Subject: left-hand cassette lift for our wafer loader

Hello,

We build the wafer loaders that feed lithography scanners, and we need an indexer lift for the left side. An operator sets an open 200 mm cassette on it. The lift lowers the cassette and stops each slot at the one level where our transfer arm, opposite the operator, works. We need 150 a year. It is a premium module, and reliability comes before price.

The cassette follows SEMI E1: 25 slots at 6.35 mm, the first 25.4 mm above its seat, H-bar down, 2.5 kg full. It must find its place when set down 5 mm off to the side. The loader must know that it is seated and which slots hold wafers. The operator needs two lit buttons, load and unload. Other cassettes will follow on the same platform.

Travel is at least 180 mm, in 6 s or less, with one slot in half a second. Slot heights repeat within 0.1 mm. The cassette stays put without power. We level the platform to the arm by hand, by ±1.5 mm or ±0.5°, and lock it.

The lift bolts to an upright frame face on the arm's side, with four M6 bolts 68 apart in height and 85 in width. The frame's top edge, 31.5 mm above the upper bolts, may carry the unit meanwhile. Without a cassette, platform up, stay within 540 mm high, 400 front to back and 500 wide, and under 22 kg.

A cassette set down hard, or a hand leaning on the platform's corner or the buttons' panel, gives 100 N. Nothing may stay bent.

Our loader holds the controller and a DC servo amplifier: 24 V, 35 W continuous, and an RS-422 encoder input that supplies 5 V. Its enclosure has the interlock and stop button. Inside, filtered air flows down at 18 to 28 °C, and surfaces are wiped with isopropanol. Keep rubbing parts away from the wafers.

Regards

**Design reasoning**

**What the slots and the hands ask for**

Twenty-five slots span 24 × 6.35 = 152.4 mm. I choose a working stroke of 210, which leaves 57.6 for the arm's level and for mapping, with 5 more to a bumper at each end. The moving parts come to about 6.1 kg, so a full cassette makes 8.6 kg, or 84 N. The hands matter more: 100 N on the platform's corner acts far outside any guide.

**Where the column stands**

A column under the cassette is the simplest lift, but 388 of column plus 210 of travel makes 598, over the 540 allowed. On the operator's side, a 297 deep tray, a 6 gap and a 106 deep covered column make 409, over the 400 allowed. So the column stands beside the cassette, and a cantilever carries the platform past it.

Two size 15 profile rails, 89 apart, carry four blocks spaced 66 along the travel. A 100 N hand on the far corner acts about 360 from the rails: 100 × 360 / 66 = 545 N on a pair of blocks rated in kilonewtons.

**Screw, folded drive and brake**

A toothed belt could lift the carriage directly. On a 30-tooth, 2 mm pulley it moves 60 mm a turn, so the load asks 84 × 60 / 2π = 0.8 N m of the brake, and a broken belt drops the cassette. A 12 × 4 ball screw asks only 84 × 4 / 2π = 0.053 N m. The 0.5 N m spring brake sits on the screw itself, so it holds even if the drive belt breaks.

A motor in line below the screw would add 89 of motor and 32 of coupling, for about 590 of height. I stand it in front of the column and join the two shafts with a 1:1 belt. A 10 W servo at 3000 rpm with a 4:1 gearhead turns the screw at 750 rpm, or 50 mm/s. Its thrust is 0.032 N m × 4 × 0.85 × 2π × 0.9 / 4 mm, about 150 N, which is 1.8 times the load. The 200-line encoder gives 4 / (200 × 4 × 4) = 0.00125 mm a count.

Two angular contact bearings at the foot take the thrust, and the upper bearing slides. The nut has 0.25 of play all round in its housing, and the lower support swivels on a dowel, so the screw lines itself up with the rails before their screws are tightened.

**Levelling without strain**

Shims or opposed screws would twist the platform as they are set. Instead the deck rests on three ball-tipped M10 × 0.75 screws, in a cone, a vee and a flat seat. Each screw moves ±2 and has a knurled lock nut.

The balls stand 146 by 176 apart and the tray reaches well beyond them. A load on the operator-side corner pulls the far seat up with 1.05 times its own size. A slotted spring disc under each ball draws the deck down with about 38 N, an estimate still to be tested. That is not enough for 100 N, so a stainless bridge under each disc catches it after 0.3 of lift. Taking the whole 105 N, the bridge sees 105 × 21 / 4 over 8 × 2² / 6, or 103 MPa.

**A nest that finds the cassette**

Two acetal locators with 30° lead-ins, 10 deep, catch a runner from 5.8 aside. A grooved block locates the H-bar, with its floor 0.2 below the seat, so the weight goes to four rests. The H-bar also presses a sprung plunger into a slotted sensor, set to trip 0.6 before the cassette is seated. Twenty-two spare holes in the deck lead to M3 threads for other cassettes' locators and rests.

**Panel and mapping**

A fixed 13 thick arm carries the buttons and a laser sensor past which the cassette sinks. The first slot reaches the beam after 37.5 of travel and the last after 189.9. Two pairs of dowels keep the sensor's aim. If the pair at the column, 40 apart, alone held a 100 N hand at the panel's far end, the harder loaded one would take about 870 N, or 44 MPa over 4 × 5 of bearing.

**Keeping dirt and wires in place**

A folded stainless cover shuts the column toward the arm. The carriage leaves through a slot on the operator's side. The levelling balls and the plunger's bush lie below the tray. A coiled cord follows the moving sensor, and the fixed wiring runs in clips to a tied trunk with four plugs.

**Making 150 a year**

Column, mounting bracket and cantilever are sand cast in A356, with drafted pockets, filleted floors and about 3 of stock on the outer milled faces. From solid, the column would start as a 12.5 kg billet; in iron it would weigh nearly three times as much. The rail seats and the datum shoulder are cut in one set-up. Plates and housings are milled from 6061, with corner radii that suit stock cutters. Covers and sensor brackets are laser cut and mostly folded. Acetal serves where the cassette slides, and hardened 420 where the balls bear.

Rails, screw, bearings, brake, motor, coupling, belt, sensors, buttons, cord and fasteners are bought.

**Order of assembly**

The mounting bracket, hook and clamp plate go on the column first, then the travel sensors. The screw is built up with its supports and brake and lowered in finger tight. Rails and carriage follow. Running the carriage centres the nut, and then the screws are tightened. Next come end plates, bumpers, drive and belt, then frame, levelled deck and cord, then arm, panel and wiring. The column cover slides on last, from above.

**Check against the brief**

- Size: met, within 540 × 400 × 500. It is 485 high, or 492 at the upper bumper with the deck levelled up; 356 deep over the screw heads; 445 wide. The lip that the clamp plate still needs may reach at most 400 − 356 = 44 behind those heads, to be checked against the frame's thickness.
- Mass under 22 kg: met on an estimate of 18 to 19.4 kg, to be weighed.
- Mounting: met for the bolts, not for hanging. The M6 threads are on 68 × 85, and the clamp plate's lower edge sits 31.5 above the upper pair. But it reaches only 4.5 over the frame's edge and the weight lies in front, so the unit tips off if let go unbolted. Before release the plate needs a lip behind that edge, for which the buyer must give the frame's thickness. The model doesn't have this lip yet.
- Travel: met, 210 against 180. It brings every slot to any one level from 307 to 364 above the upper bolts; the buyer must confirm that the arm works there.
- Speed: 210 / 50 = 4.2 s and 0.13 s a slot, plus ramps; to be tested.
- Repeat within 0.1: to be tested. A degree of play at the gearhead's output is 0.011 of lift, and the weight keeps it to one side.
- Holding without power: met. With a 100 N hand on the platform the screw asks 184 × 4 / 2π = 0.12 N m of the 0.5.
- Levelling: met, ±2 against ±1.5, and at least ±0.65° against ±0.5° from one screw, each with its lock nut.
- Sideways catch of 5: to be tested with a real cassette; the lead-ins reach 5.8.
- Seated signal and wafer map: to be tested, above all the laser's view through the cassette's back.
- Buttons and other cassettes: met, by two lit buttons and the spare threads.
- 100 N without lasting bend: to be tested. The tray's corner sees about 3 × 100 / 2² = 75 MPa, and the switch plate 186 MPa in its widest gap, close to yield; at its button holes it relies on the buttons' bezels and nuts to stiffen it. Without them it sees 100 × 22 / 4 over 4.3 × 1.5² / 6, or 341 MPa, so it must be made thicker or backed there before release. The castings need a proof load, and a ball may mark its seat, so that contact pressure has to be worked out.
- Power and signals: met, 24 × 0.7 = 17 W of the amplifier's 35 and about 29 W in all, with an RS-422 encoder fed from the amplifier.
- 18 to 28 °C: to be tested. The upper bearing slides as screw and column grow, but slot heights must be measured at both ends of the range.
- Cleanliness and wiping: bare metal and acetal suit isopropanol, and the paint on cantilever and column, not yet specified, must too; particles are to be counted.
- Cost: not costed.
- Reliability: not shown. The life of motor brushes, belt and cord must be worked out from the buyer's cycles a day.

Some weak spots stay open. About 40 N on the tray's corner already lifts the far seat, by up to 0.3, until the hand leaves; if that can happen during a transfer, the discs must be stiffer. The cassette is not clamped, and an estimated 6 N at its top tips it. Open cassettes usually stand in their nests by weight alone and the brief asks for no clamp, but if the buyer expects knocks there, it needs one. The tray passes the arm with a 4.5 gap and no guard, so the lift may run only inside the enclosure, and I have to ask whether the interlock stops it while a hand can reach in. The unit must be carried by its column, never by the tray.

design.py (build123d, millimetres) builds the pieces and their assembly, and ends with product, the parts list, where each made piece names the folder of its shop programs. Its other words: bodies: what moves as one, the first standing still; joins: how the copies of a body hold; joints: a tree, each at 0 in the pose drawn; after: joints that move first; holds_by: the pair that keeps a setting, or hand, or load; flexible: thin and springy; stops: copies that meet at the end of a range; loops: pins that close a linkage; couples: gears, screws, belts and cables; followers: pushed along until they touch; springs: their two ends; order: each copy with the way it comes from, and how far; show: about six seconds of the product at work; stands: false if it is held, hung or bolted down; mounted: what a wall, door or bench holds; along: threaded on before the wire is fixed; bends: pressed aside as the other moves; part_of: the larger machine; in_place: wound, tied or threaded where it sits; carries: the load of its use; yearly: how many are made in a year; spec: the ratings, loads, sizes and flows of such a product; turn: leaves its place by turning; aside: pushed off its place meanwhile; drives: what moves each axis; tools: tool points with their payload; unit: two parts of one bought reducer or screw; harnesses: wires and cables with their ends, holds and runs, cut to length. Part 1 of 4:

FILE: design.py
"""Wafer cassette indexer lift, left hand, for 200 mm cassettes.

It lies on its side: in use +x is up, +y faces the operator and -y the loader's arm.
"""
import math

from build123d import *


# Threads and screw heads; screws without a lock washer are set with thread-locker
PITCH = {2: 0.4, 2.5: 0.45, 3: 0.5, 4: 0.7, 5: 0.8, 6: 1}
CLEAR = {2: 2.4, 2.5: 2.9, 3: 3.4, 4: 4.5, 5: 5.5, 6: 6.6}
BLIND_THREAD, DEEP_THREAD = {2: 5, 3: 7, 4: 8, 5: 9.5, 6: 12}, {3: 10, 4: 12, 5: 13.5}  # tapped depths
CAP_HEAD = {2.5: (4.5, 2), 3: (5.5, 2.5), 4: (7, 3), 5: (8.5, 4), 6: (10, 5)}  # ISO 4762: across, key
BUTTON_HEAD = {3: (5.7, 1.65, 2), 4: (7.6, 2.2, 2.5)}  # ISO 7380: across, high, key
SUNK_HEAD = {2: (4.48, 1.3), 2.5: (5.6, 1.5), 3: (6.72, 2), 4: (8.96, 2.5)}  # ISO 10642: across, key
PAN_HEAD, CROSS_RECESS = (5.6, 2.4), (3, 0.7, 1.4)  # ISO 7045 M3: across, high; long, wide, deep
COUNTERBORE = {3: (6.5, 3.5), 4: (8, 4.5), 5: (10, 5.5)}
HEX_NUT = (5.5, 2.4)  # ISO 4032 M3: across flats, high
WASHER = {3: (3.2, 7, 0.5), 4: (4.3, 9, 0.8)}  # ISO 7089
LOCK_WASHER = {3: (3.1, 6.2, 0.8), 4: (4.1, 7.6, 0.9)}  # DIN 127 B, pressed flat
SHEET, THICK_SHEET = 1, 1.5
ADJUST = 2  # travel in a slotted screw hole
MILLED_R, SMALL_MILLED_R = 6.5, 3.5  # inside corners for end mills of 12 and 6
DRILL_POINT, LEAD_IN, RELIEF_W = 0.3, 0.5, 1.5  # a 118 degree point in diameters; chamfer at a seat's mouth; relief behind a turned thread
DOWEL_D, DOWEL_L, DOWEL_C, DOWEL_OUT = 4, 12, 0.63, 5  # ISO 8734 with its lead, and how far it stands out of the piece that it is pressed into
DOWEL_PRESS, DOWEL_SLIP = DOWEL_D - 0.02, DOWEL_D + 0.02  # reamed holes of the piece that keeps it and of the one that comes off
DOWEL_SLOT = (2, DOWEL_OUT + 1)  # travel and depth of the slot that takes the second pin of a pair
DRAFT, OUTER_DRAFT, CAST_R, STOCK = 1.5, 1, 3, 3  # sand castings: draft in pockets and outside, fillets, machining stock

# Lift, drawn at the loading height
STROKE, OVERTRAVEL = 210, 5  # working stroke, and the way on to each bumper
LIFT_DOWN, LIFT_UP = -STROKE - OVERTRAVEL, OVERTRAVEL
SLOT_PITCH = 6.35  # of a 200 mm cassette

# Column
COL_Z = 51  # middle plane of column, screw, motor and mounting face
COL_X, COL_Y, COL_H = (1, 389), (31, 180), 80
BACK_Z, RIM_Z = COL_Z - COL_H / 2, COL_Z + COL_H / 2
FLOOR_Z, SEAT_Z = 21, 66  # channel floor and rail seats
CHANNEL_Y, WELL_Y, END_WALL, END_SLOT = (66, 139), (38, 166), 14, 28
SHOULDER_H, BAY_CORNER = 3, 8.5  # datum edge of the front rail, and the corners that the cutter leaves
WELL_X = (COL_X[0] + END_WALL, COL_X[1] + 2 * END_WALL)  # open toward the head
CHANNEL_BAYS = [(WELL_X[0], 136), (270, WELL_X[1])]  # milled for supports, sensors and bolt heads; between them the channel stays as cast
FLOOR_RELIEF, CLIP_BOSS_R = ((124, 282), (74, 131)), 7
CORE_DEPTH = 38
REAR_CORES = ((38, 59), [(39, 92), (112, 200), (208, 293), (309, 373)])
FRONT_CORES = ((146, 165), [(39, 92), (132, 200), (208, 293), (301, 373)])
RECESS_X, RECESS_W, RECESS_DEPTH = [(13, 240), (280, 377)], 66, 8
BOSS_X, BOSS_OFF, BOSS_R = (116, 224), 34.5, 7.5
WIRE_HOLE_X, WIRE_HOLE_Z, WIRE_HOLE_D = 120, 28, 12
HEAD_T, HEAD_TOP = 10, 109  # head plate
HEAD_SCREWS = [(y, z) for y in (52, 152) for z in (27, 56)]

# Column cover
COVER_L, COVER_W, COVER_Z = 400, 190, (8, 114)
COVER_FOOT_SCREWS = [(4.5, 35), (4.5, 171)]
COVER_SIDE_X, COVER_SPARE_X, COVER_SIDE_Z = 301, 139, (15.5, 84)
COVER_LID_SCREWS = [(y, z) for y in (43, 172) for z in (35, 86)]
COVER_TAB_Y, COVER_TAB_W, COVER_TAB_L = 156, 30, 12
COVER_SEAM, COVER_PLAY = 0.3, 2  # gap at the lid's corner, and round the mounting bracket
BAR_T, BAR_Y, BAR_SCREW_Y = 12, (29, 189), (52, 163)  # bar under the cover's foot
BUMPER_D, BUMPER_H, BUMPER_STUD, BUMPER_Z = 10, 10, 8, 99
STANDOFF_L, STANDOFF_FLATS, STANDOFF_STUD, STANDOFF_THREAD = COL_Y[0] - SHEET, 5.5, 6, 8

# Mounting bracket and the hook that hangs it on the loader's frame
MOUNT_X, MOUNT_Y, MOUNT_W = (8, 116.5), (-31, -19), 102
MOUNT_LAND, MOUNT_RELIEF = 17, 1
MOUNT_HOLE_X, MOUNT_HOLE_PITCH, MOUNT_THREAD = (38.5, 106.5), 85, 6  # 4 x M6 on 68 x 85 take the loader's bolts
BEAM_W, BEAM_R = 60, 6
BEAM_CORE_X, BEAM_CORE_W = (38, 93), 40
BEAM_BOLT_X, BEAM_BOLT_Z, BEAM_KEY_D = (29, 102), (33, 56), 8  # a key reaches the bolts through the front wall
BEAM_BOLTS = [(x, z) for x in BEAM_BOLT_X for z in BEAM_BOLT_Z]
BEAM_DOWELS = [(x, sum(BEAM_BOLT_Z) / 2) for x in BEAM_BOLT_X]
BEAM_SLIPS = [(COL_Y[0], z - COL_Z, x - MOUNT_X[0]) for x, z in BEAM_DOWELS]
HOOK_W, HOOK_TOP, HOOK_Y, HOOK_HEEL = 80, 166.5, (-29.5, -23.5), (10, -12.5)
HOOK_SCREWS = [(-18, v) for v in (-24, 0, 24)]
CLAMP_X, CLAMP_T = (138, 166), 6
CLAMP_SCREWS = [(x, COL_Z + s * 30.5) for x in (144.5, 160.5) for s in (-1, 1)]

# Guides: two size 15 profile rails with two blocks each
RAIL_Y, RAIL_MID, RAIL_L, RAIL_PITCH = (58, 147), 206, 360, 60
RAIL_W, RAIL_H, RAIL_WAIST, RAIL_SINK_D, RAIL_SINK = 15, 15, 11, 7.5, 5.3
GUIDE_H, GUIDE_GAP, GUIDE_W, GUIDE_L, GUIDE_STEEL, GUIDE_HOLES = 28, 4.3, 34, 61.4, 39.4, 26
GUIDE_X, GUIDE_NIPPLE_H, GUIDE_PORT, GUIDE_NIPPLE_STUD = (276, 342), 20, 6, 4
RAIL_SCREWS = [(RAIL_MID + (k - 2.5) * RAIL_PITCH, y) for y in RAIL_Y for k in range(6)]
CORNERS = [(a, b) for a in (-1, 1) for b in (-1, 1)]
BLOCK_THREADS, BLOCK_THREAD_L = [(a * GUIDE_HOLES / 2, b * GUIDE_HOLES / 2) for a, b in CORNERS], 5
GUIDE_SCREWS = [(x + u, y + v) for y in RAIL_Y for x in GUIDE_X for u, v in BLOCK_THREADS]

# Ball screw 12 x 4, its bearings and the brake
SCREW_Y, SCREW_D, SCREW_LEAD, SCREW_X = 115, 12, 4, (37, 343)
JOURNAL_D, JOURNAL_L, JOURNAL_THREAD = 10, 32, 12
SHAFT_D, SHAFT_END, SHAFT_FLAT = 8, -11, 3.5  # pulley seats of screw and jackshaft
TOP_JOURNAL_L, BRAKE_SHAFT_D, BRAKE_SHAFT_L = 10, 6, 14
THRUST_BEARING, FLOAT_BEARING, JACK_BEARING = (10, 26, 8), (8, 22, 7), (8, 19, 6)  # 7000, 608, 698
SUPPORT_W, SUPPORT_TOP, SUPPORT_SCREW_PITCH = 42, 18, 30
FIXED_T, FLOAT_T = 22, 12
FIXED_CORNER = 3  # chamfers keep the fixed support 1.5 clear of the foot bay's round corner
CAP_T, CAP_W, CAP_R, CAP_SCREW_PITCH, CAP_BORE, CAP_SPIGOT = 4, 36, 3, 26, 22, 2.3
CAP_GAP = 0.3  # under the cap's flange, so that its spigot clamps the outer rings
SPACER_D, SPACER_BORE, SPACER_L = 14, 10.1, 6
LOCK_NUT_D, LOCK_NUT_FLATS, LOCK_NUT_L = 18, 16, 8
CAP_SCREWS = [(a * CAP_SCREW_PITCH / 2, b * CAP_SCREW_PITCH / 2) for a, b in CORNERS]
CAP_X = SCREW_X[0] + CAP_SPIGOT
FIXED_X = CAP_X - CAP_GAP - FIXED_T
THRUST_X = SCREW_X[0] - 2 * THRUST_BEARING[2]
SUPPORT_X = (FIXED_X + FIXED_T / 2, SCREW_X[1] + FLOAT_T / 2)
SUPPORT_SCREWS = [(x, SCREW_Y + s * SUPPORT_SCREW_PITCH / 2) for x in SUPPORT_X for s in (-1, 1)]
SUPPORT_DOWEL = (SUPPORT_X[0], SCREW_Y, FLOOR_Z)  # the fixed support swivels on it while the screw is lined up with the rails
NUT_D, NUT_L, NUT_FLANGE, NUT_FLANGE_T, NUT_FLATS, NUT_PCD = 24, 40, 40, 10, 30, 32
NUT_BORE = NUT_D + 0.5  # the nut centres itself on the screw, by up to 0.25, before its flange is clamped
NUT_NIPPLE_H, NUT_PORT = 19, 7.5
NUT_SCREWS = [(a * NUT_PCD / math.sqrt(8), b * NUT_PCD / math.sqrt(8)) for a, b in CORNERS]
BRAKE_X, BRAKE_D, BRAKE_L, BRAKE_PCD, BRAKE_FLANGE, BRAKE_DISC, BRAKE_DISC_D = SCREW_X[1] + FLOAT_T, 46, 27, 40, 2, 4, 30
BRAKE_SCREWS = [(BRAKE_PCD / 2 * math.cos(math.radians(a)), BRAKE_PCD / 2 * math.sin(math.radians(a))) for a in (30, 150, 270)]
BRAKE_HUB_D, BRAKE_BORE = 10.5, 16
KEY_W, KEY_L, KEY_SEAT = 2, 8, 1.2
SHAFT_CIRCLIP, SHAFT_GROOVE_W = (7.6, 10.6, 0.8), 0.9  # DIN 471 8 x 0.8
WIPER_D, WIPER_SINK, DEFLECTOR_D, DEFLECTORS = 18, 0.5, 7, 3  # the nut's seals, and the plugs that return the balls of its circuits

# The ball nut's grease nipple, DIN 71412 C
NIPPLE_D = 6  # thread, major diameter
NIPPLE_DEEP = 5.5  # length of the thread
NIPPLE_AF = 9  # hexagon, across flats
NIPPLE_BODY = 12.5  # height of the hexagon
NIPPLE_ANGLE = 90  # the head's lean from the thread's axis
NIPPLE_Z = 8.0  # height at which the head's axis leaves the thread's
NIPPLE_OUT = 4.5  # along the head's axis to its foot
NIPPLE_HEAD = 6.5  # diameter of the head's bead, which the coupler grips

# Carriage
CARRIAGE_Z, CARRIAGE_T = SEAT_Z + GUIDE_H, 10
CARRIAGE_X = (COL_X[0] + BAR_T + BUMPER_H - LIFT_DOWN, COL_X[1] - BUMPER_H - LIFT_UP)
CARRIAGE_Y, CARRIAGE_LIP = (38, 167), 2  # the lip is the datum edge of the front blocks
TONGUE_X, TONGUE_Y = (280, 390), (186, 268)  # it leaves through the slot between column and cover
HOLDER_X, HOLDER_L, HOLDER_W, HOLDER_HALF, HOLDER_Y = 280, 40, 34, 18, (82.5, 128)  # nut housing
HOLDER_WAIST, HOLDER_EAVE = (14, 19), 20  # above the screw's axis: its slope at the front, its overhang at the rear
HOLDER_SCREWS = [(HOLDER_X + x, y) for x in (8, 32) for y in (92, 120)]
FLAG_TIP_Z, FLAG_TOP_Z, FLAG_SCREWS = 61, 84, [(15, 77), (25, 77)]

# Slotted optical sensors
SENSOR_W, SENSOR_T, SENSOR_BASE, SENSOR_H, SENSOR_FORK, SENSOR_SLOT, SENSOR_TAIL, SENSOR_HOLES = 25.4, 7, 11, 20, 13.4, 5, 8, 19
SENSOR_SOCKET = (5, 13)
SENSOR_X, SENSOR_Y, SENSOR_Z = (68, 290, 322), HOLDER_Y[0] - SHEET / 2, 48  # lower limit, home, upper limit
SENSOR_SCREWS = [(x, SENSOR_Y + s * SENSOR_HOLES / 2) for x in SENSOR_X for s in (-1, 1)]
STAND_W, STAND_FOOT, STAND_SCREW_X, STAND_SCREW_PITCH = 26, 16, 9.5, 14
STAND_SCREWS = [(x + SENSOR_T / 2 + STAND_SCREW_X, SENSOR_Y + s * STAND_SCREW_PITCH / 2) for x in SENSOR_X for s in (-1, 1)]

# Foot plate and belt
FOOT_T, FOOT_Y, FOOT_W = 13, (90, 238.5), 100
FOOT_X = COL_X[0] - FOOT_T
FOOT_SCREWS = [(124, -25), (136, 25), (154, -25), (154, 25)]
KEY_SLOT_DEPTH, KEY_SLOT_FRONT, KEY_SLOT_SIDE, KEY_SLOT_Y, KEY_SLOT_R = 2, 24, 15, 203, 6.5
KEY_SLOT_INNER = 38  # length of the slot under the column
BELT_ROOM_W, BELT_ROOM_DEPTH, PULLEY_HOLE = 27, 9.5, 25
BELT_COVER_Y, BELT_COVER_W = (99, 227), 98
BELT_COVER_SCREWS = [(y, s * 25) for y in (107, 207) for s in (-1, 1)]
BELT_PITCH, BELT_W, BELT_TEETH, BELT_BACK, BELT_LAND = 2, 6, 122, 0.376, 0.254  # GT2
BELT_TOOTH = [(0.216, 0.706), (0.481, 0.471), (0.68, 0)]
PULLEY_TEETH, PULLEY_OD, PULLEY_FLANGE, PULLEY_FACE, PULLEY_HUB, PULLEY_HUB_L, PULLEY_X = 30, 18.59, 22, 7, 16, 7, 4.5
PULLEY_FLANGE_T, PULLEY_SCREW_L = 1, 4
BELT_SPAN = (BELT_TEETH - PULLEY_TEETH) * BELT_PITCH / 2

# Drive housing and servo motor
MOTOR_Y = SCREW_Y + BELT_SPAN
DRIVE_L, DRIVE_T, DRIVE_W, DRIVE_FLANGE_W, DRIVE_FLANGE_T = 98, 36, 68, 90, 7
DRIVE_SCREWS = [(a * 12, b * 39.5) for a, b in CORNERS]
DRIVE_ROOM_X, DRIVE_ROOM_W, DRIVE_BACK, KEY_WAY_W, KEY_WAY_DEPTH = 45, 46, 3, 6, 2.5
DRIVE_COVER_SCREWS = [(x, s * 29.5) for x in (24, 88) for s in (-1, 1)]
DRIVE_COVER_LIP, DRIVE_COVER_LIP_X, DRIVE_COVER_GAP = 16, (13, 97), 0.5
LIP_HOLE_EDGE, LIP_HOLE_X = 4.5, 70
JACK_X, JACK_TOP, JACK_COLLAR, JACK_SHOULDER, CIRCLIP_GROOVE = (9, 35), 73, 10.5, 16, (20, 1.1)
BORE_CIRCLIP = (16, CIRCLIP_GROOVE[0], 1)  # DIN 472 19 x 1
JACK_END_R, JACK_SEAT_R = (SHAFT_D - 0.02) / 2, (JACK_BEARING[0] + 0.004) / 2  # k5 seats for the 698 bearings
JACK_ENDS = ([(JACK_END_R, SHAFT_END), (JACK_END_R, JACK_X[0] - 1), (JACK_SEAT_R, JACK_X[0]), (JACK_SEAT_R, JACK_X[0] + JACK_BEARING[2])],
             [(JACK_SEAT_R, JACK_X[1]), (JACK_SEAT_R, JACK_X[1] + JACK_BEARING[2]), (JACK_END_R, JACK_X[1] + JACK_BEARING[2] + 1), (JACK_END_R, JACK_TOP)])
COUPLING_X, COUPLING_D, COUPLING_L, COUPLING_HUB = 62, 25, 32, 11
BELLOWS_D, BELLOWS_FOLDS, BELLOWS_PITCH, BELLOWS_FOLD, COUPLING_SLIT = (17, 23), 3, 3, 2, 1
COUPLING_SCREW = (4.5, 8)  # seat of a clamp screw, from the slit and from the axis
MOTOR_PLATE_T, MOTOR_PLATE_SCREWS = 6, [(0, -28), (0, 28)]
MOTOR_X = COL_X[0] + DRIVE_L + MOTOR_PLATE_T
GEARHEAD_D, GEARHEAD_L, MOTOR_D, MOTOR_L, BELL_L, ENCODER_L = 23, 10, 30, 25, 23, 31
BRUSH_D, BRUSH_H, BRUSH_SINK, BRUSH_SLOT, BRUSH_AT, BRUSH_ANGLE = 10, 6, 2, 1, 9.5, 50
BELL_RINGS, ENCODER_BOSS, MOULDED_R = [(0, 3), (3.5, 16), (16.5, BELL_L)], (5, 1.5), 1.5
PILOT_D, MOTOR_SHAFT_D, MOTOR_SHAFT_L, MOTOR_PCD = 10, 6, 21, 17
PILOT_H, MOTOR_THREAD, CARRIER_T = 2, 5, 4
MOTOR_SCREWS = [(MOTOR_PCD / 2 * math.cos(math.radians(a)), MOTOR_PCD / 2 * math.sin(math.radians(a))) for a in (0, 120, 240)]
BELL_X = MOTOR_X + GEARHEAD_L + MOTOR_L

# Cantilever bracket
DECK_Z = 282.5  # middle plane of the platform
ROOT_Z, ROOT_T, ROOT_Y = CARRIAGE_Z + CARRIAGE_T, 16, 211
BRACKET_X, WEB_Y, KNEE_Z, TIP_X = (282, 412), (263.5, 272), 200, 396.5
GUSSET_Z, TOP_GUSSET_Z, LEDGE_Y = 184, 127, 245
BAY_X, BAY_R = [(290, 350), (362, 403.5)], 5
ROOT_SCREWS = [(x, y) for x in (298, 338, 378) for y in (222, 252)]
ROOT_DOWELS = [(298, 237), (378, 237)]

# Platform: places are (y, offset from the middle plane)
FRAME_X, FRAME_T, FRAME_Y, FRAME_W = 417.5, 12.5, (59.5, WEB_Y[1]), 205
WINDOW_Y, WINDOW_W, WINDOW_R = (87, 201), 154, 5.5
FRAME_SCREWS = [(254.5, v) for v in (-92, 0, 92)]
FRAME_DOWELS = [(265.5, v) for _, v in FRAME_SCREWS[::2]]
LEDGE_RELIEFS, LEDGE_RELIEF = [(DECK_Z + s * 10, DECK_Z + s * 82) for s in (-1, 1)], 2  # the frame stands on three pads
FRAME_CLIP_Y = 148
PLATE_X, PLATE_T, PLATE_Y, PLATE_W = 434.5, 5, (49, 253.5), 232
PLATE_HOLE_Y, PLATE_HOLE_D = 158, 14
PLATE_POCKETS, PLATE_POCKET_DEPTH = [((172, 210), (-76, -22)), ((85, 113), (-68, 14))], 2
TRAY_X, TRAY_T, TRAY_Y, TRAY_W, TRAY_R = PLATE_X + PLATE_T, 2, (-21, 276), 325, 8
NOTCH_W, NOTCH_DEPTH, NOTCH_R = 74, 18, 3
TRAY_SCREWS = [(242, 0)]
DECK_X, DECK_Y, DECK_W, DECK_R = TRAY_X + TRAY_T, (23, 238), 225, 5
DECK_TOP = DECK_X + THICK_SHEET
DECK_SCREWS = [(58, s * 55.5) for s in (-1, 1)]
FRONT_SPARES, REAR_SPARES = [(59, s * 109) for s in (-1, 1)], [(242, s * 103) for s in (-1, 1)]  # open threads at the corners of the levelled plate
LOCATOR_PITCH = 9.5  # of a locator's two screws
SPARE_ROWS, SPARE_RESTS = [(212, 106, 2), (212, 88, 2), (194.5, 83, 2), (185, 65, 3)], [(72, 106), (100, 106)]  # a row's first hole and count; single holes
SPARE_FIXINGS = [(y + k * LOCATOR_PITCH, v) for y, v, count in SPARE_ROWS for k in range(count)] + SPARE_RESTS
DECK_SPARE_HOLES = [(y, s * v) for s in (-1, 1) for y, v in SPARE_FIXINGS]  # open threads for the locators and rests of other cassettes

# Levelling: the deck stands on three ball-tipped screws
LEVEL_POINTS = [(73, -88), (73, 88), (219, 0)]  # cone, vee, flat
LEVEL_D, LEVEL_PITCH, KNOB_X, KNOB_D, KNOB_T, LEVEL_NUT_D, KNURLS = 10, 0.75, 400, 16, 6, 17, 30
KNURL_CUT, KNURL_CHAMFER = 0.45, 0.6
KNOB_BORE, KNOB_FLAT, KNOB_FLAT_L, KNOB_SCREW_L = 6, 2.6, 5, 5
LEVEL_SOCKET, LEVEL_PILOT = (2.5, 3), (2.6, 4)  # across and deep: a key runs the screw into the frame before its knob is on
BALL_R, BALL_X, BALL_SHOULDER, NECK_D, LEVEL_TRAVEL = 3.5, 433, 6.3, 3.5, 2  # ball, shoulder and thread get cleanroom grease
SEAT_D, SEAT_T, SEAT_RELIEF, SEAT_KNOCK_OUT, VEE_L, FLAT_SEAT_D = 16, 4, 2.5, 10, 3, 9
SEAT_FIT, SEAT_BALL = SEAT_D + 0.03, BALL_X - PLATE_X  # pressed in; the ball's centre, from a seat's face
SEAT_APEX = SEAT_BALL + BALL_R * math.sqrt(2)
LEAF_D, LEAF_T, LEAF_SCREW_PITCH, LEAF_TURNS = 34, 0.8, 27, (-42, 42, 180)  # a slotted disc under each ball draws the deck down on it
LEAF_SLOT, LEAF_SLIT, LEAF_SLOT_TURN, LEAF_CORNER = 4, 1, 65, 0.5  # the neck enters by the slot; the slit lies opposite
LEAF_WINDOW_R, LEAF_WINDOW_W, LEAF_WINDOW_ARC = 8, 5, (70, 115)  # two windows leave a curved arm from each screw to the hub
LEAF_LIFT = 0.5  # the ball's shoulder bends the arms so far, for 38 N (23 to 53 over the tolerances); they spring back from 1.1
STOP_D, STOP_BORE, STOP_W, STOP_T = 15, 7, 6, 2  # a stiff bridge under each disc, held by the disc's screws; the ball passes its bore
STOP_GAP = 0.8  # it catches the disc's hub when the deck has risen 0.3 off the ball, at any setting of the screw
STOP_X = PLATE_X - LEAF_T - STOP_GAP - STOP_T
STOP_PLAY, STOP_ROOM, STOP_POCKET = 0.5, 0.7, 1.7  # round it; over the screw's thread; depth of the frame's pocket that takes it at the lowest setting
LEAF_SCREWS = [(y - s * LEAF_SCREW_PITCH / 2 * math.sin(math.radians(a)), v + s * LEAF_SCREW_PITCH / 2 * math.cos(math.radians(a)))
               for (y, v), a in zip(LEVEL_POINTS, LEAF_TURNS) for s in (-1, 1)]
NECK = (STOP_X - STOP_ROOM - KNOB_X, PLATE_X - LEAF_LIFT - KNOB_X)  # along a levelling screw

# Nest for a 200 mm open cassette (SEMI E1), H-bar end down
NEST_H, NEST_SCREW_H = 2.5, 3.5  # the cassette's seat and the screws' seats above the deck
GUIDE_PLAN, GUIDE_HIGH, GUIDE_LEAD = [(276, 145), (223, 145), (223, 126), (259, 88), (276, 88)], 28, 5
GUIDE_FIXINGS = [(267.5, 114), (249.5, 134)]
CASSETTE_GUIDE_SCREWS = [(y, s * v) for s in (-1, 1) for y, v in GUIDE_FIXINGS]
LOCATOR_PLAN = [(238, 76), (210, 76), (210, 66.5), (217, 60), (238, 60)]
LOCATOR_H, LOCATOR_LEAD, LOCATOR_SLOPE = 16, 10, 30  # height; depth and lean of a lead-in that catches a runner from 6 aside
LOCATOR_WALL, LOCATOR_WALL_H = ((233, 238), (50, 60)), 5  # the runner's end stops against it
LOCATOR_WALL_LEAD, LOCATOR_UNDERCUT = 1.5, (5, 1)  # the wall's lead-in; width and depth of the relief for the runner's corner
LOCATOR_RELIEF = ((LOCATOR_WALL[0][0] - LOCATOR_UNDERCUT[0], LOCATOR_WALL[0][1]), (LOCATOR_WALL[1][1], LOCATOR_WALL[1][1] + LOCATOR_UNDERCUT[1]))
LOCATOR_FIXINGS = [(216.5 + k * LOCATOR_PITCH, 70) for k in range(2)]
REST_D, REST_POINTS, HEAD_BELOW = 8.5, [(228.5, -55.5), (228.5, 55.5)], 0.2  # screw heads lie below what the cassette stands on
FRONT_REST_D, FRONT_REST_POINTS = 12, [(87, s * 105) for s in (-1, 1)]  # under the side walls, ahead of the cassette's balance point
HBAR_Y, HBAR_GROOVE, HBAR_BLOCK_Y, HBAR_BLOCK_W, HBAR_BLOCK_H = 128, 7, (113, 137), 47, 7
HBAR_LEAD, HBAR_FLOOR = 2, NEST_H - 0.2  # the groove locates the H-bar and leaves the weight to the four rests
HBAR_SCREWS = [(117.5, -14), (117.5, 14)]
LOCATOR_SCREWS = [(y, s * v) for s in (-1, 1) for y, v in LOCATOR_FIXINGS]
DECK_HOLES = DECK_SCREWS + LOCATOR_SCREWS + HBAR_SCREWS + FRONT_REST_POINTS + FRONT_SPARES + DECK_SPARE_HOLES  # for M3, through deck and tray into the levelled plate
PLUNGER_V, PLUNGER_D, PLUNGER_HOLE, PLUNGER_CAP_T = 37, 11, 9, 2
PLUNGER_TRAVEL, PLUNGER_TIP = 4.5, 429.1  # the tip breaks the sensor's beam 0.6 before the cassette is seated
PLUNGER_PRESSED = PLUNGER_TRAVEL + PLUNGER_CAP_T - NEST_H
PLUNGER_CAP_X = DECK_TOP + PLUNGER_TRAVEL
PLUNGER_BUSH, PLUNGER_CLIP = (4, 5.5, 4), (3.2, 7, 0.6)  # ISO 3547 and DIN 6799 3.2
PLUNGER_SPRING = (6.5, 0.3, 11, 4)  # across, wire, free length, active coils
PRESENCE_X, STRAP_V, STRAP_W, STRAP_SCREWS = 408.5, -74, 15, [(142.5, -69), (142.5, 9)]
SENSOR_SHIM = (3, 6, 1)  # DIN 988; it keeps the strap clear of the plunger's clip
STRAP_Y = HBAR_Y + SENSOR_T / 2 + SENSOR_SHIM[2]

# Fixed arm and operator's panel; the tray passes them unguarded, so the lift runs only inside the loader's enclosure
ARM_X, ARM_Y, ARM_Z = (288.5, 381), (280.5, 293.5), (12, 380)
FLUTE_PITCH, FLUTE_FIRST, FLUTE_R, FLUTE_DEPTH, FLUTE_END = 16.5, 14, 2.5, 1.2, 11
ARM_SCREW_Z, ARM_CLIP_X, ARM_SPARE_X, ARM_CLIP_Z = (27, 55, 83), 294.5, 376, (168.5, 105.5)
FRONT_FLUTE_Z, FRONT_FLUTE_PITCH, FRONT_FLUTE_DEPTH = 20, 15.5, 0.5
BACK_FLUTES = [ARM_X[0] + FLUTE_FIRST + k * FLUTE_PITCH for k in range(5)]
FRONT_FLUTES = [FRONT_FLUTE_Z + k * FRONT_FLUTE_PITCH for k in range(11)]
SHELF_FLUTE_Y, SHELF_FLUTE_PITCH = 195, 13
SHELF_FLUTES = [SHELF_FLUTE_Y + k * SHELF_FLUTE_PITCH for k in range(7)]
SHELF_CLIPS = [(262, 70), (220, 42)]
ANGLE_X, ANGLE_T, SHELF_T, ANGLE_W, ANGLE_R = 238, 10, 12.5, 78, 2
ANGLE_SCREWS = [(x, COL_Z + s * 34) for x in (247, 266) for s in (-1, 1)]
ANGLE_THREAD = 18
ANGLE_DOWELS, ARM_DOWEL_Z = [(256.5, COL_Z + s * 20) for s in (-1, 1)], (41, 69)  # they keep the mapping sensor's aim
ANGLE_SLIPS = [(x, COL_Y[1], z - COL_Z) for x, z in ANGLE_DOWELS]
ARM_SLIPS = [(ARM_X[0], z, (ARM_Y[1] - ARM_Y[0]) / 2) for z in ARM_DOWEL_Z]
PANEL_Z, PANEL_W, PANEL_X, PANEL_Y = 285, 190, (283, 446), 312
PANEL_DEPTH = PANEL_Y - THICK_SHEET - ARM_Y[1]
SWITCH_SEAT_X = PANEL_X[1] - THICK_SHEET  # side bars and riser carry the switch plate
SIDE_BAR_X, SIDE_BAR_W = (292, SWITCH_SEAT_X), 19
SIDE_BAR_V = PANEL_W / 2 - THICK_SHEET - SIDE_BAR_W / 2
PANEL_SCREWS = [(x, s * 44.5) for x in (306, 412) for s in (-1, 1)]
PANEL_SPARE_HOLE = (349.5, 298.5)
PANEL_MID_Y = (ARM_Y[1] + PANEL_Y - THICK_SHEET) / 2
RISER_X, RISER_W, RISER_GAP, RISER_BRIDGE, RISER_GRIP = (298, 428), 108, 70, 14, 9.5
RISER_SCREW_X, RISER_SLOT_W, RISER_SLOT_FLOOR, RISER_NOTCH = (327, 360), 6, 5, 46
RISER_SCREWS = [(x, v) for x in RISER_SCREW_X for _, v in PANEL_SCREWS[:2]]
SIDE_BAR_SCREWS = [(x, s * SIDE_BAR_V) for x in RISER_SCREW_X for s in (-1, 1)]
EAR_X, EAR_SCREW_X = 414, (420.5, 437.5)
BUTTON_V, BUTTON_BEZEL, BUTTON_BEZEL_H, BUTTON_D, BUTTON_L, BUTTON_CAP, BUTTON_CAP_H, BUTTON_TRAVEL = 65, 15, 2.5, 12, 22, 11, 5, 2
BUTTON_NUT, BUTTON_THREAD, BUTTON_STEM, BUTTON_TAIL_D = (15, 3), 10, 6, 10.5
MAPPER, MAPPER_HOLES, MAPPER_LENS = (20, 31, 10.8), 25.4, (9, 1)  # wafer mapping sensor

# Cable holders and the coiled cord
CLIP_W, CLIP_T, CLIP_REACH, LOOM_D = 8, 1, 9, 6
TRUNK_D, TRUNK_REACH = 10, 10
TRUNK_CLIP, PANEL_CLIP_X = (66, 205), 345
FLOOR_CLIP_X, FLOOR_CLIP_Y = (98, 142, 200, 255), 94
POST_D, POST_L, POST_TAP = 6, 60, 8
POST_SEAT_D, POST_SEAT = 6.1, 6
POST_Y, POST_Z = 183, 107.5
POST_X = COL_X[0] + BAR_T - POST_SEAT
POST_TOP = POST_X + POST_L
POST_WAY, POST_WAY_DEPTH = (175, 203), 3  # a channel in the carriage's tongue passes under post and grip
GRIP_T, GRIP_W, GRIP_HEEL, GRIP_R = 8, 7, 4.5, 1  # an arm holds the coil's foot clip outside the cover, so that the taut coil clears its edge
GRIP_SEAT, GRIP_SEAT_W, GRIP_SLOPE = (18, 6), 10, 45  # the clip's seat, from the post; it lies along the plane in which the coil swings
GRIP_FACE = Plane((*GRIP_SEAT, GRIP_T / 2), x_dir=Vector(0, -1, 0).rotate(Axis.Z, GRIP_SLOPE), z_dir=Vector(1, 0, 0).rotate(Axis.Z, GRIP_SLOPE))
FOOT_AIM, HEAD_AIM = -20, -55  # each clip is turned on its screw to point along the coil, which swings 18 degrees over the stroke
CORD_D, COIL_D, COIL_TURNS, COIL_STEPS = 3.5, 12, 24, 8  # wound left-handed; 84 long closed
COIL_LEAD, COIL_ENTRY = 24, 8  # at each end a straight tail, and its heat-set run into the coil: 148 closed, between clips that stand 150 to 357 apart

HANK_CENTRE, HANK_R, HANK_D, HANK_LOW, HANK_RISE, HANK_STEPS = (74, 272), 38, 10.2, 7, 11.4, 16  # the trunk lies coiled until the lift is installed
HANK = [[HANK_CENTRE[0] - HANK_R * math.cos(math.tau * turn), HANK_CENTRE[1] + HANK_R * math.sin(math.tau * turn), HANK_LOW + HANK_RISE * turn]
        for turn in (k / HANK_STEPS for k in range(2 * HANK_STEPS + 5))]
TIE_STEPS, TIE_W, TIE_T, TIE_HEAD, TIE_TAIL = (6, 10, 15), 3.6, 1.2, (6.2, 6.4, 4), 8
PLUG_PITCH, PLUG_L, PLUG_H, PLUG_WALL, CONTACT_W, CONTACT_L = 2.54, 15, 6, 0.75, 1.2, 6
LATCH_X, LATCH_W, LATCH_H = (3, 13), 4, 1.2
PLUGS = [(3, (186, 238, 3)), (5, (200, 256, 3)), (6, (206, 278, 3)), (7, (198, 304, 3))]  # pairs of contacts, place

# Ways that a piece's own z axis can point, each with the way of its x axis
WAYS = {"+x": ((1, 0, 0), (0, 1, 0)), "-x": ((-1, 0, 0), (0, 1, 0)), "+y": ((0, 1, 0), (1, 0, 0)),
        "-y": ((0, -1, 0), (1, 0, 0)), "+z": ((0, 0, 1), (1, 0, 0)), "-z": ((0, 0, -1), (1, 0, 0))}
ON, UNDER = (Align.CENTER, Align.CENTER, Align.MIN), (Align.CENTER, Align.CENTER, Align.MAX)


def facing(way, x, y, z, turn=0):
    """A place whose z axis points the given way."""
    return Plane((x, y, z), x_dir=WAYS[way][1], z_dir=WAYS[way][0]).location * Rot(0, 0, turn)


def on_deck(x, y=0, v=0, way="+x"):
    """A place on the platform, v off its middle plane."""
    return facing(way, x, y, DECK_Z + v)


def on_column(x, y=0, v=0, way="+x"):
    """A place along the column, v off its middle plane."""
    return facing(way, x, y, COL_Z + v)


def about(width, middle=0):
    return (middle - width / 2, middle + width / 2)


def grown(span, by):
    return (span[0] - by, span[1] + by)


# Milled into the column from its open side: well, rail seats, the two bays, the clips' bosses, the way for the screw's end
COLUMN_POCKETS = [(WELL_X, WELL_Y, SEAT_Z + SHOULDER_H), (WELL_X, (WELL_Y[0], RAIL_Y[1] + RAIL_W / 2), SEAT_Z),
                  *[(xs, CHANNEL_Y, FLOOR_Z) for xs in CHANNEL_BAYS], (FLOOR_RELIEF[0], about(3 * CLIP_BOSS_R, FLOOR_CLIP_Y), FLOOR_Z),
                  (about(5 * END_WALL, COL_X[0]), about(END_SLOT, SCREW_Y), COL_Z - END_SLOT / 2)]
KEY_SLOTS = [((MOTOR_Y - KEY_SLOT_R / 2, FOOT_Y[1] + FOOT_T), about(KEY_SLOT_FRONT)), (about(KEY_SLOT_SIDE, KEY_SLOT_Y), (-KEY_SLOT_R / 2, FOOT_W)),
             (about(KEY_SLOT_SIDE, SCREW_Y), (0, KEY_SLOT_INNER))]
CHANNEL_CLIPS = [facing("+z", x, FLOOR_CLIP_Y, FLOOR_Z, -90) for x in FLOOR_CLIP_X]
LOOM_CLIPS = [facing("+y", ARM_CLIP_X, ARM_Y[1], z) for z in ARM_CLIP_Z] + [facing("-x", ARM_X[0] - SHELF_T, y, z, -90) for y, z in SHELF_CLIPS]
PANEL_CLIPS = [facing("+y", PANEL_CLIP_X, ARM_Y[1], PANEL_Z + v - CLIP_REACH / 2, 90) for v in (BUTTON_V, 0, -BUTTON_V)]
TRUNK_CLIP_PLACE = facing("-z", *TRUNK_CLIP, COL_Z - DRIVE_W / 2, -90)
HANK_TIES = [Pos(HANK[step]) * Pos(0, 0, HANK_RISE / 2) * Rot(0, 0, -360 * step / HANK_STEPS) for step in TIE_STEPS]
GRIP_PLACE = facing("+x", POST_TOP, POST_Y, POST_Z)
CORD_CLIPS = [on_deck(FRAME_X + FRAME_T / 2, FRAME_CLIP_Y, -FRAME_W / 2, "-z") * Rot(0, 0, HEAD_AIM), GRIP_PLACE * GRIP_FACE.location * Rot(0, 0, FOOT_AIM)]
(COIL_HEAD, CORD_HEAD), (COIL_FOOT, CORD_FOOT) = [[Plane(clip).from_local_coords((-CLIP_REACH, y, CLIP_T + CORD_D / 2)) for y in about(CLIP_W)] for clip in CORD_CLIPS]
FOOT_WAY, HEAD_WAY = (COIL_FOOT - CORD_FOOT).normalized(), (CORD_HEAD - COIL_HEAD).normalized()


# ---------------------------------------------------------------- features

def block(xs, ys, zs, mode=Mode.ADD):
    with Locations((min(xs), min(ys), min(zs))):
        Box(abs(xs[1] - xs[0]), abs(ys[1] - ys[0]), abs(zs[1] - zs[0]), align=Align.MIN, mode=mode)


def patch(xs, ys, radius=0, mode=Mode.ADD):
    """A rectangle between limits, in a sketch."""
    with Locations((sum(xs) / 2, sum(ys) / 2)):
        if radius:
            RectangleRounded(xs[1] - xs[0], ys[1] - ys[0], radius, mode=mode)
        else:
            Rectangle(xs[1] - xs[0], ys[1] - ys[0], mode=mode)


def rod(d, low, high, mode=Mode.ADD):
    with Locations((0, 0, low)):
        Cylinder(d / 2, high - low, align=ON, mode=mode)


def drill(way, mouths, d, depth):
    """Holes into a face that looks the given way."""
    with Locations(*[facing(way, *p) for p in mouths]):
        Cylinder(d / 2, depth, align=UNDER, mode=Mode.SUBTRACT)


def pilot(way, mouths, d, depth):
    """Blind holes that end in the drill's point."""
    drill(way, mouths, d, depth)
    with Locations(*[facing(way, *p) * Pos(0, 0, -depth) for p in mouths]):
        Cone(0, d / 2, DRILL_POINT * d, align=UNDER, mode=Mode.SUBTRACT)


def tap(way, mouths, m, depth=None):
    """Blind threads; the tap drill goes three pitches deeper."""
    depth = depth or BLIND_THREAD[m]
    drill(way, mouths, m, depth)
    pilot(way, mouths, m - PITCH[m], depth + 3 * PITCH[m])


def dowel_holes(way, mouths, d):
    """Blind holes, reamed one deeper than the pin goes."""
    pin_length = DOWEL_OUT if d > DOWEL_D else DOWEL_L - DOWEL_OUT
    drill(way, mouths, d, pin_length + 1)
    pilot(way, mouths, DOWEL_D - 0.2, pin_length + 2.5)


def slip_holes(way, mouths):
    """A hole and a slot that points at it, so that a pair of dowels enters whatever the error of its pitch."""
    dowel_holes(way, mouths[:1], DOWEL_SLIP)
    with BuildSketch(Plane(mouths[1], x_dir=Vector(mouths[0]) - Vector(mouths[1]), z_dir=WAYS[way][0]), mode=Mode.PRIVATE) as slot:
        SlotCenterToCenter(DOWEL_SLOT[0], DOWEL_SLIP)
    extrude(slot.sketch, amount=-DOWEL_SLOT[1], mode=Mode.SUBTRACT)


def bored_seat(way, mouth, d, depth):
    """An H7 bore with a lead-in."""
    with Locations(facing(way, *mouth)):
        CounterSinkHole(d / 2, d / 2 + LEAD_IN, depth, 90)


def hollow(plane, xs, ys, radius, depth, bosses=(), boss_r=0):
    """A cast pocket with drafted walls and a filleted floor."""
    with BuildPart() as sand:
        with BuildSketch(plane):
            patch(xs, ys, radius)
        extrude(amount=depth, taper=DRAFT)
        if bosses:
            with BuildSketch(plane):
                with Locations(*bosses):
                    Circle(boss_r)
            extrude(amount=depth, taper=-DRAFT, mode=Mode.SUBTRACT)
        fillet(sand.faces().sort_by(Axis(plane.origin, plane.z_dir * depth))[-1].edges(), CAST_R)
    add(sand.part, mode=Mode.SUBTRACT)


def counterbore(way, mouths, m, depth):
    drill(way, mouths, CLEAR[m], depth)
    drill(way, mouths, *COUNTERBORE[m])


def countersink(way, mouths, m, depth):
    with Locations(*[facing(way, *p) for p in mouths]):
        CounterSinkHole(CLEAR[m] / 2, SUNK_HEAD[m][0] / 2, depth, 90)


def at_height(points, z):
    return [(x, y, z) for x, y in points]


def folded(corners, t):
    """The section of a folded sheet from the corners of its middle line; the inside radius is one thickness."""
    with BuildSketch() as section:
        with BuildLine():
            FilletPolyline(*corners, radius=1.5 * t)
        trace(line_width=t)
    return section.sketch


def hexagon(flats, z, amount, mode=Mode.SUBTRACT):
    with BuildSketch(Plane.XY.offset(z), mode=Mode.PRIVATE) as section:
        RegularPolygon(flats / 2, 6, major_radius=False)
    extrude(section.sketch, amount=amount, mode=mode)


def knurled_disc(d, t):
    with BuildPart() as disc:
        rod(d, 0, t)
        chamfer(disc.edges().filter_by(GeomType.CIRCLE), KNURL_CHAMFER)
        with BuildSketch():
            with PolarLocations(d / 2, KNURLS):
                Rectangle(KNURL_CUT, KNURL_CUT, rotation=45)
        extrude(amount=t, mode=Mode.SUBTRACT)
    return disc.part


# ---------------------------------------------------------------- column and cover

def column_casting():
    """As it leaves the sand, with stock on every outer face."""
    top, shelf, floor = RIM_Z + STOCK, SEAT_Z + SHOULDER_H + 2, FLOOR_Z + STOCK
    inside = (WELL_X[0] + 2, WELL_X[1])
    with BuildPart() as casting:
        with BuildSketch(Plane.XY.offset(BACK_Z - STOCK)):
            patch(grown(COL_X, STOCK + 0.5), grown(COL_Y, STOCK + 0.5), 2 * CAST_R)
        extrude(amount=COL_H + 2 * STOCK, taper=OUTER_DRAFT)
        hollow(Plane.XY.offset(top), inside, grown(WELL_Y, -2), BAY_CORNER, shelf - top)
        hollow(Plane.XY.offset(top), inside, grown(CHANNEL_Y, -1.5), BAY_CORNER, floor - top)
        hollow(Plane.XY.offset(floor), *FLOOR_RELIEF, 2 * CAST_R, -2 * STOCK, [(x, FLOOR_CLIP_Y) for x in FLOOR_CLIP_X[1:]], CLIP_BOSS_R)
        for ys, spans in (REAR_CORES, FRONT_CORES):  # pockets under the rail seats, with ribs between them
            for xs in spans:
                hollow(Plane.XY.offset(BACK_Z - STOCK), xs, ys, 2 * CAST_R, CORE_DEPTH + STOCK)
        for xs in RECESS_X:
            hollow(Plane.XZ.offset(-COL_Y[1] - 2 * STOCK), xs, about(RECESS_W, COL_Z), 2 * CAST_R, RECESS_DEPTH + 2 * STOCK,
                   [(x, COL_Z + BOSS_OFF) for x in BOSS_X], BOSS_R)
    return casting.part

def make_column():
    with BuildPart() as column:
        add(column_casting())
        block(COL_X, COL_Y, (BACK_Z, RIM_Z), Mode.INTERSECT)
        for xs, ys, floor in COLUMN_POCKETS:
            with BuildSketch(Plane.XY.offset(floor)):
                patch(xs, ys, BAY_CORNER)
            extrude(amount=COL_H, mode=Mode.SUBTRACT)
        tap("+z", at_height(RAIL_SCREWS, SEAT_Z), 4, DEEP_THREAD[4])
        tap("+z", [(COL_X[0] + BAR_T / 2, y, RIM_Z) for y in BAR_SCREW_Y], 4, DEEP_THREAD[4])
        drill("+z", at_height(STAND_SCREWS + [(x, FLOOR_CLIP_Y) for x in FLOOR_CLIP_X], FLOOR_Z), 3, FLOOR_Z - BACK_Z)
        drill("+z", [SUPPORT_DOWEL], DOWEL_PRESS, FLOOR_Z - BACK_Z)
        counterbore("-z", at_height(SUPPORT_SCREWS, BACK_Z), 5, FLOOR_Z - BACK_Z)
        drill("-y", [(x, COL_Y[0], z) for x, z in BEAM_BOLTS], CLEAR[6], CHANNEL_Y[0] - COL_Y[0])
        drill("+y", [(x, COL_Y[1], z) for x, z in BEAM_BOLTS], BEAM_KEY_D, COL_Y[1] - CHANNEL_Y[1])
        dowel_holes("-y", [(x, COL_Y[0], z) for x, z in BEAM_DOWELS], DOWEL_PRESS)
        tap("-y", [(COVER_SIDE_X, COL_Y[0], z) for z in COVER_SIDE_Z], 3)
        drill("+y", [(x, COL_Y[1], z) for x, z in ANGLE_SCREWS], 4, ANGLE_THREAD)
        dowel_holes("+y", [(x, COL_Y[1], z) for x, z in ANGLE_DOWELS], DOWEL_PRESS)
        tap("+y", [(x, COL_Y[1], COL_Z + BOSS_OFF) for x in BOSS_X], 3)
        drill("+y", [(WIRE_HOLE_X, COL_Y[1], WIRE_HOLE_Z)], WIRE_HOLE_D, COL_Y[1] - CHANNEL_Y[1])
        tap("-x", [(COL_X[0], y, COL_Z + v) for y, v in FOOT_SCREWS], 5, END_WALL)
        tap("+x", [(COL_X[1], y, z) for y, z in HEAD_SCREWS], 4)
    return column.part


def make_head_plate():
    with BuildPart() as plate:
        block(COL_Y, (COVER_Z[0] + SHEET, HEAD_TOP), (0, HEAD_T))
        chamfer(plate.edges().filter_by(Axis.X).group_by(Axis.Z)[-1].sort_by(Axis.Y)[0], SHEET)  # clears the cover's bend
        counterbore("+z", at_height(HEAD_SCREWS, HEAD_T), 4, HEAD_T)
        drill("+z", at_height(COVER_LID_SCREWS, HEAD_T), 3, HEAD_T)
        drill("+z", [(SCREW_Y, BUMPER_Z, HEAD_T)], 4, HEAD_T)
        tap("-y", [(COVER_TAB_Y, COVER_Z[0] + SHEET, HEAD_T / 2)], 3)
    return plate.part


def make_cover_bar():
    top = COVER_Z[1] - SHEET
    with BuildPart() as bar:
        block(BAR_Y, (RIM_Z, top), (0, BAR_T))
        counterbore("+y", [(y, top, BAR_T / 2) for y in BAR_SCREW_Y], 4, top - RIM_Z)
        tap("+y", [(y, top, x - COL_X[0]) for x, y in COVER_FOOT_SCREWS], 3)
        drill("+z", [(SCREW_Y, BUMPER_Z, BAR_T)], 4, BAR_T)
        drill("+z", [(POST_Y, POST_Z, BAR_T)], POST_SEAT_D, POST_SEAT)
        countersink("-z", [(POST_Y, POST_Z, 0)], 3, BAR_T)
    return bar.part


def make_column_cover():
    low, top, end, half = COVER_Z[0], COVER_Z[1] - SHEET / 2, COVER_L - SHEET / 2, SHEET / 2
    with BuildPart() as cover:
        with BuildSketch(Plane.YZ):  # wide and narrow face
            add(folded([(COVER_W, top), (half, top), (half, low)], SHEET))
        extrude(amount=COVER_L - 3 * SHEET)
        block((0, COVER_L - SHEET - COVER_SEAM), (0, SHEET), (low, COVER_Z[1] - 3 * SHEET))
        with BuildSketch(Plane.XZ.offset(-COVER_W)):  # lid
            add(folded([(COVER_L - COVER_TAB_L, top), (end, top), (end, low + 3 * SHEET)], SHEET))
        extrude(amount=COVER_W - 3 * SHEET)
        block((COVER_L - SHEET, COVER_L), (0, COVER_W), (low + 3 * SHEET, COVER_Z[1] - 3 * SHEET))
        with BuildSketch(Plane.XZ.offset(-COVER_TAB_Y)):  # tab round the head plate
            add(folded([(end, low + COVER_TAB_L), (end, low + half), (COVER_L - COVER_TAB_L, low + half)], SHEET))
        extrude(amount=COVER_TAB_W / 2, both=True)
        with BuildSketch(Plane.XZ):  # the mounting bracket passes here
            patch(grown((-MOUNT_X[0], MOUNT_X[1]), COVER_PLAY), grown(about(BEAM_W, COL_Z), COVER_PLAY), COVER_PLAY)
        extrude(amount=-SHEET, mode=Mode.SUBTRACT)
        drill("+z", at_height(COVER_FOOT_SCREWS, COVER_Z[1]), CLEAR[3], SHEET)
        drill("-y", [(x, 0, z) for x in (COVER_SIDE_X, COVER_SPARE_X) for z in COVER_SIDE_Z], CLEAR[3], SHEET)
        drill("+x", [(COVER_L, y, z) for y, z in COVER_LID_SCREWS], CLEAR[3], SHEET)
        drill("-z", [(COL_X[1] + HEAD_T / 2, COVER_TAB_Y, low)], CLEAR[3], SHEET)
    return cover.part


def mounting_casting():
    """A flange and a hollow beam, parted at the flange's back."""
    ends = grown((0, MOUNT_X[1] - MOUNT_X[0]), STOCK)
    with BuildPart() as casting:
        with BuildSketch(Plane.YZ.offset(MOUNT_Y[1])):
            patch(about(MOUNT_W + 2 * STOCK), ends, CAST_R)
        extrude(amount=MOUNT_Y[0] - MOUNT_Y[1] - STOCK, taper=OUTER_DRAFT)
        with BuildSketch(Plane.YZ.offset(MOUNT_Y[1])):
            patch(about(BEAM_W), ends)
        extrude(amount=COL_Y[0] - MOUNT_Y[1] + STOCK, taper=OUTER_DRAFT)
        fillet([casting.edges().filter_by(Axis.Z).sort_by_distance((MOUNT_Y[1], v, 0))[0] for v in about(BEAM_W)], BEAM_R)
        hollow(Plane.YZ.offset(COL_Y[0] + STOCK), about(BEAM_CORE_W), [x - MOUNT_X[0] for x in BEAM_CORE_X], 2 * CAST_R, MOUNT_Y[1] - COL_Y[0] - STOCK)
    return casting.part


def make_mounting_bracket():
    length = MOUNT_X[1] - MOUNT_X[0]
    with BuildPart() as bracket:
        add(mounting_casting())
        block((MOUNT_Y[0], COL_Y[0]), about(MOUNT_W), (0, length), Mode.INTERSECT)
        block((MOUNT_Y[0], MOUNT_Y[0] + MOUNT_RELIEF), about(MOUNT_W - 2 * MOUNT_LAND), (0, length), Mode.SUBTRACT)
        with Locations(*[facing("-x", MOUNT_Y[0], v, x - MOUNT_X[0]) for x in MOUNT_HOLE_X for v in about(MOUNT_HOLE_PITCH)]):
            CounterSinkHole(MOUNT_THREAD / 2, CLEAR[MOUNT_THREAD] / 2, MOUNT_Y[1] - MOUNT_Y[0], 90)
        tap("+x", [(COL_Y[0], z - COL_Z, x - MOUNT_X[0]) for x, z in BEAM_BOLTS], 6)
        slip_holes("+x", BEAM_SLIPS)
        tap("+z", at_height(HOOK_SCREWS, length), 4, DEEP_THREAD[4])
    return bracket.part


def make_hook_angle():
    with BuildPart() as angle:
        block(HOOK_Y, about(HOOK_W), (0, HOOK_TOP - MOUNT_X[1]))
        block((HOOK_Y[0], HOOK_HEEL[1]), about(HOOK_W), (0, HOOK_HEEL[0]))
        drill("+z", at_height(HOOK_SCREWS, HOOK_HEEL[0]), CLEAR[4], HOOK_HEEL[0])
        drill("-x", [(HOOK_Y[0], z - COL_Z, x - MOUNT_X[1]) for x, z in CLAMP_SCREWS], 4, HOOK_Y[1] - HOOK_Y[0])
    return angle.part


def make_clamp_plate():
    with BuildPart() as plate:
        block((0, CLAMP_X[1] - CLAMP_X[0]), about(HOOK_W), (0, CLAMP_T))
        drill("+z", [(x - CLAMP_X[0], z - COL_Z, CLAMP_T) for x, z in CLAMP_SCREWS], CLEAR[4], CLAMP_T)
    return plate.part


# ---------------------------------------------------------------- screw supports and carriage

def support_block(t):
    """A block round the screw's axis that stands on the channel floor and is screwed from behind."""
    block(about(SUPPORT_W), (FLOOR_Z - COL_Z, SUPPORT_TOP), (0, t))
    tap("-y", [(u, FLOOR_Z - COL_Z, t / 2) for u in about(SUPPORT_SCREW_PITCH)], 5)


def make_fixed_support():
    with BuildPart() as support:
        support_block(FIXED_T)
        chamfer(support.edges().filter_by(Axis.Y).group_by(Axis.Z)[0], FIXED_CORNER)
        dowel_holes("-y", [(0, FLOOR_Z - COL_Z, FIXED_T / 2)], DOWEL_SLIP)
        rod(CAP_BORE, 0, FIXED_T, Mode.SUBTRACT)
        bored_seat("+z", (0, 0, FIXED_T), THRUST_BEARING[1], FIXED_X + FIXED_T - THRUST_X)
        tap("+z", at_height(CAP_SCREWS, FIXED_T), 3)
    return support.part


def make_bearing_cap():
    with BuildPart() as cap:
        with BuildSketch():
            RectangleRounded(CAP_W, CAP_W, CAP_R)
            with Locations(*CAP_SCREWS):
                Circle(CLEAR[3] / 2, mode=Mode.SUBTRACT)
        extrude(amount=CAP_T)
        rod(THRUST_BEARING[1] - 0.1, -CAP_SPIGOT, 0)
        rod(CAP_BORE, -CAP_SPIGOT, CAP_T, Mode.SUBTRACT)
    return cap.part


def make_bearing_spacer():
    with BuildPart() as spacer:
        rod(SPACER_D, 0, SPACER_L)
        rod(SPACER_BORE, 0, SPACER_L, Mode.SUBTRACT)
    return spacer.part


def make_floating_support():
    with BuildPart() as support:
        support_block(FLOAT_T)
        bored_seat("-z", (0, 0, 0), FLOAT_BEARING[1], FLOAT_T)
        drill("+z", at_height(BRAKE_SCREWS, FLOAT_T), 3, FLOAT_T)
    return support.part
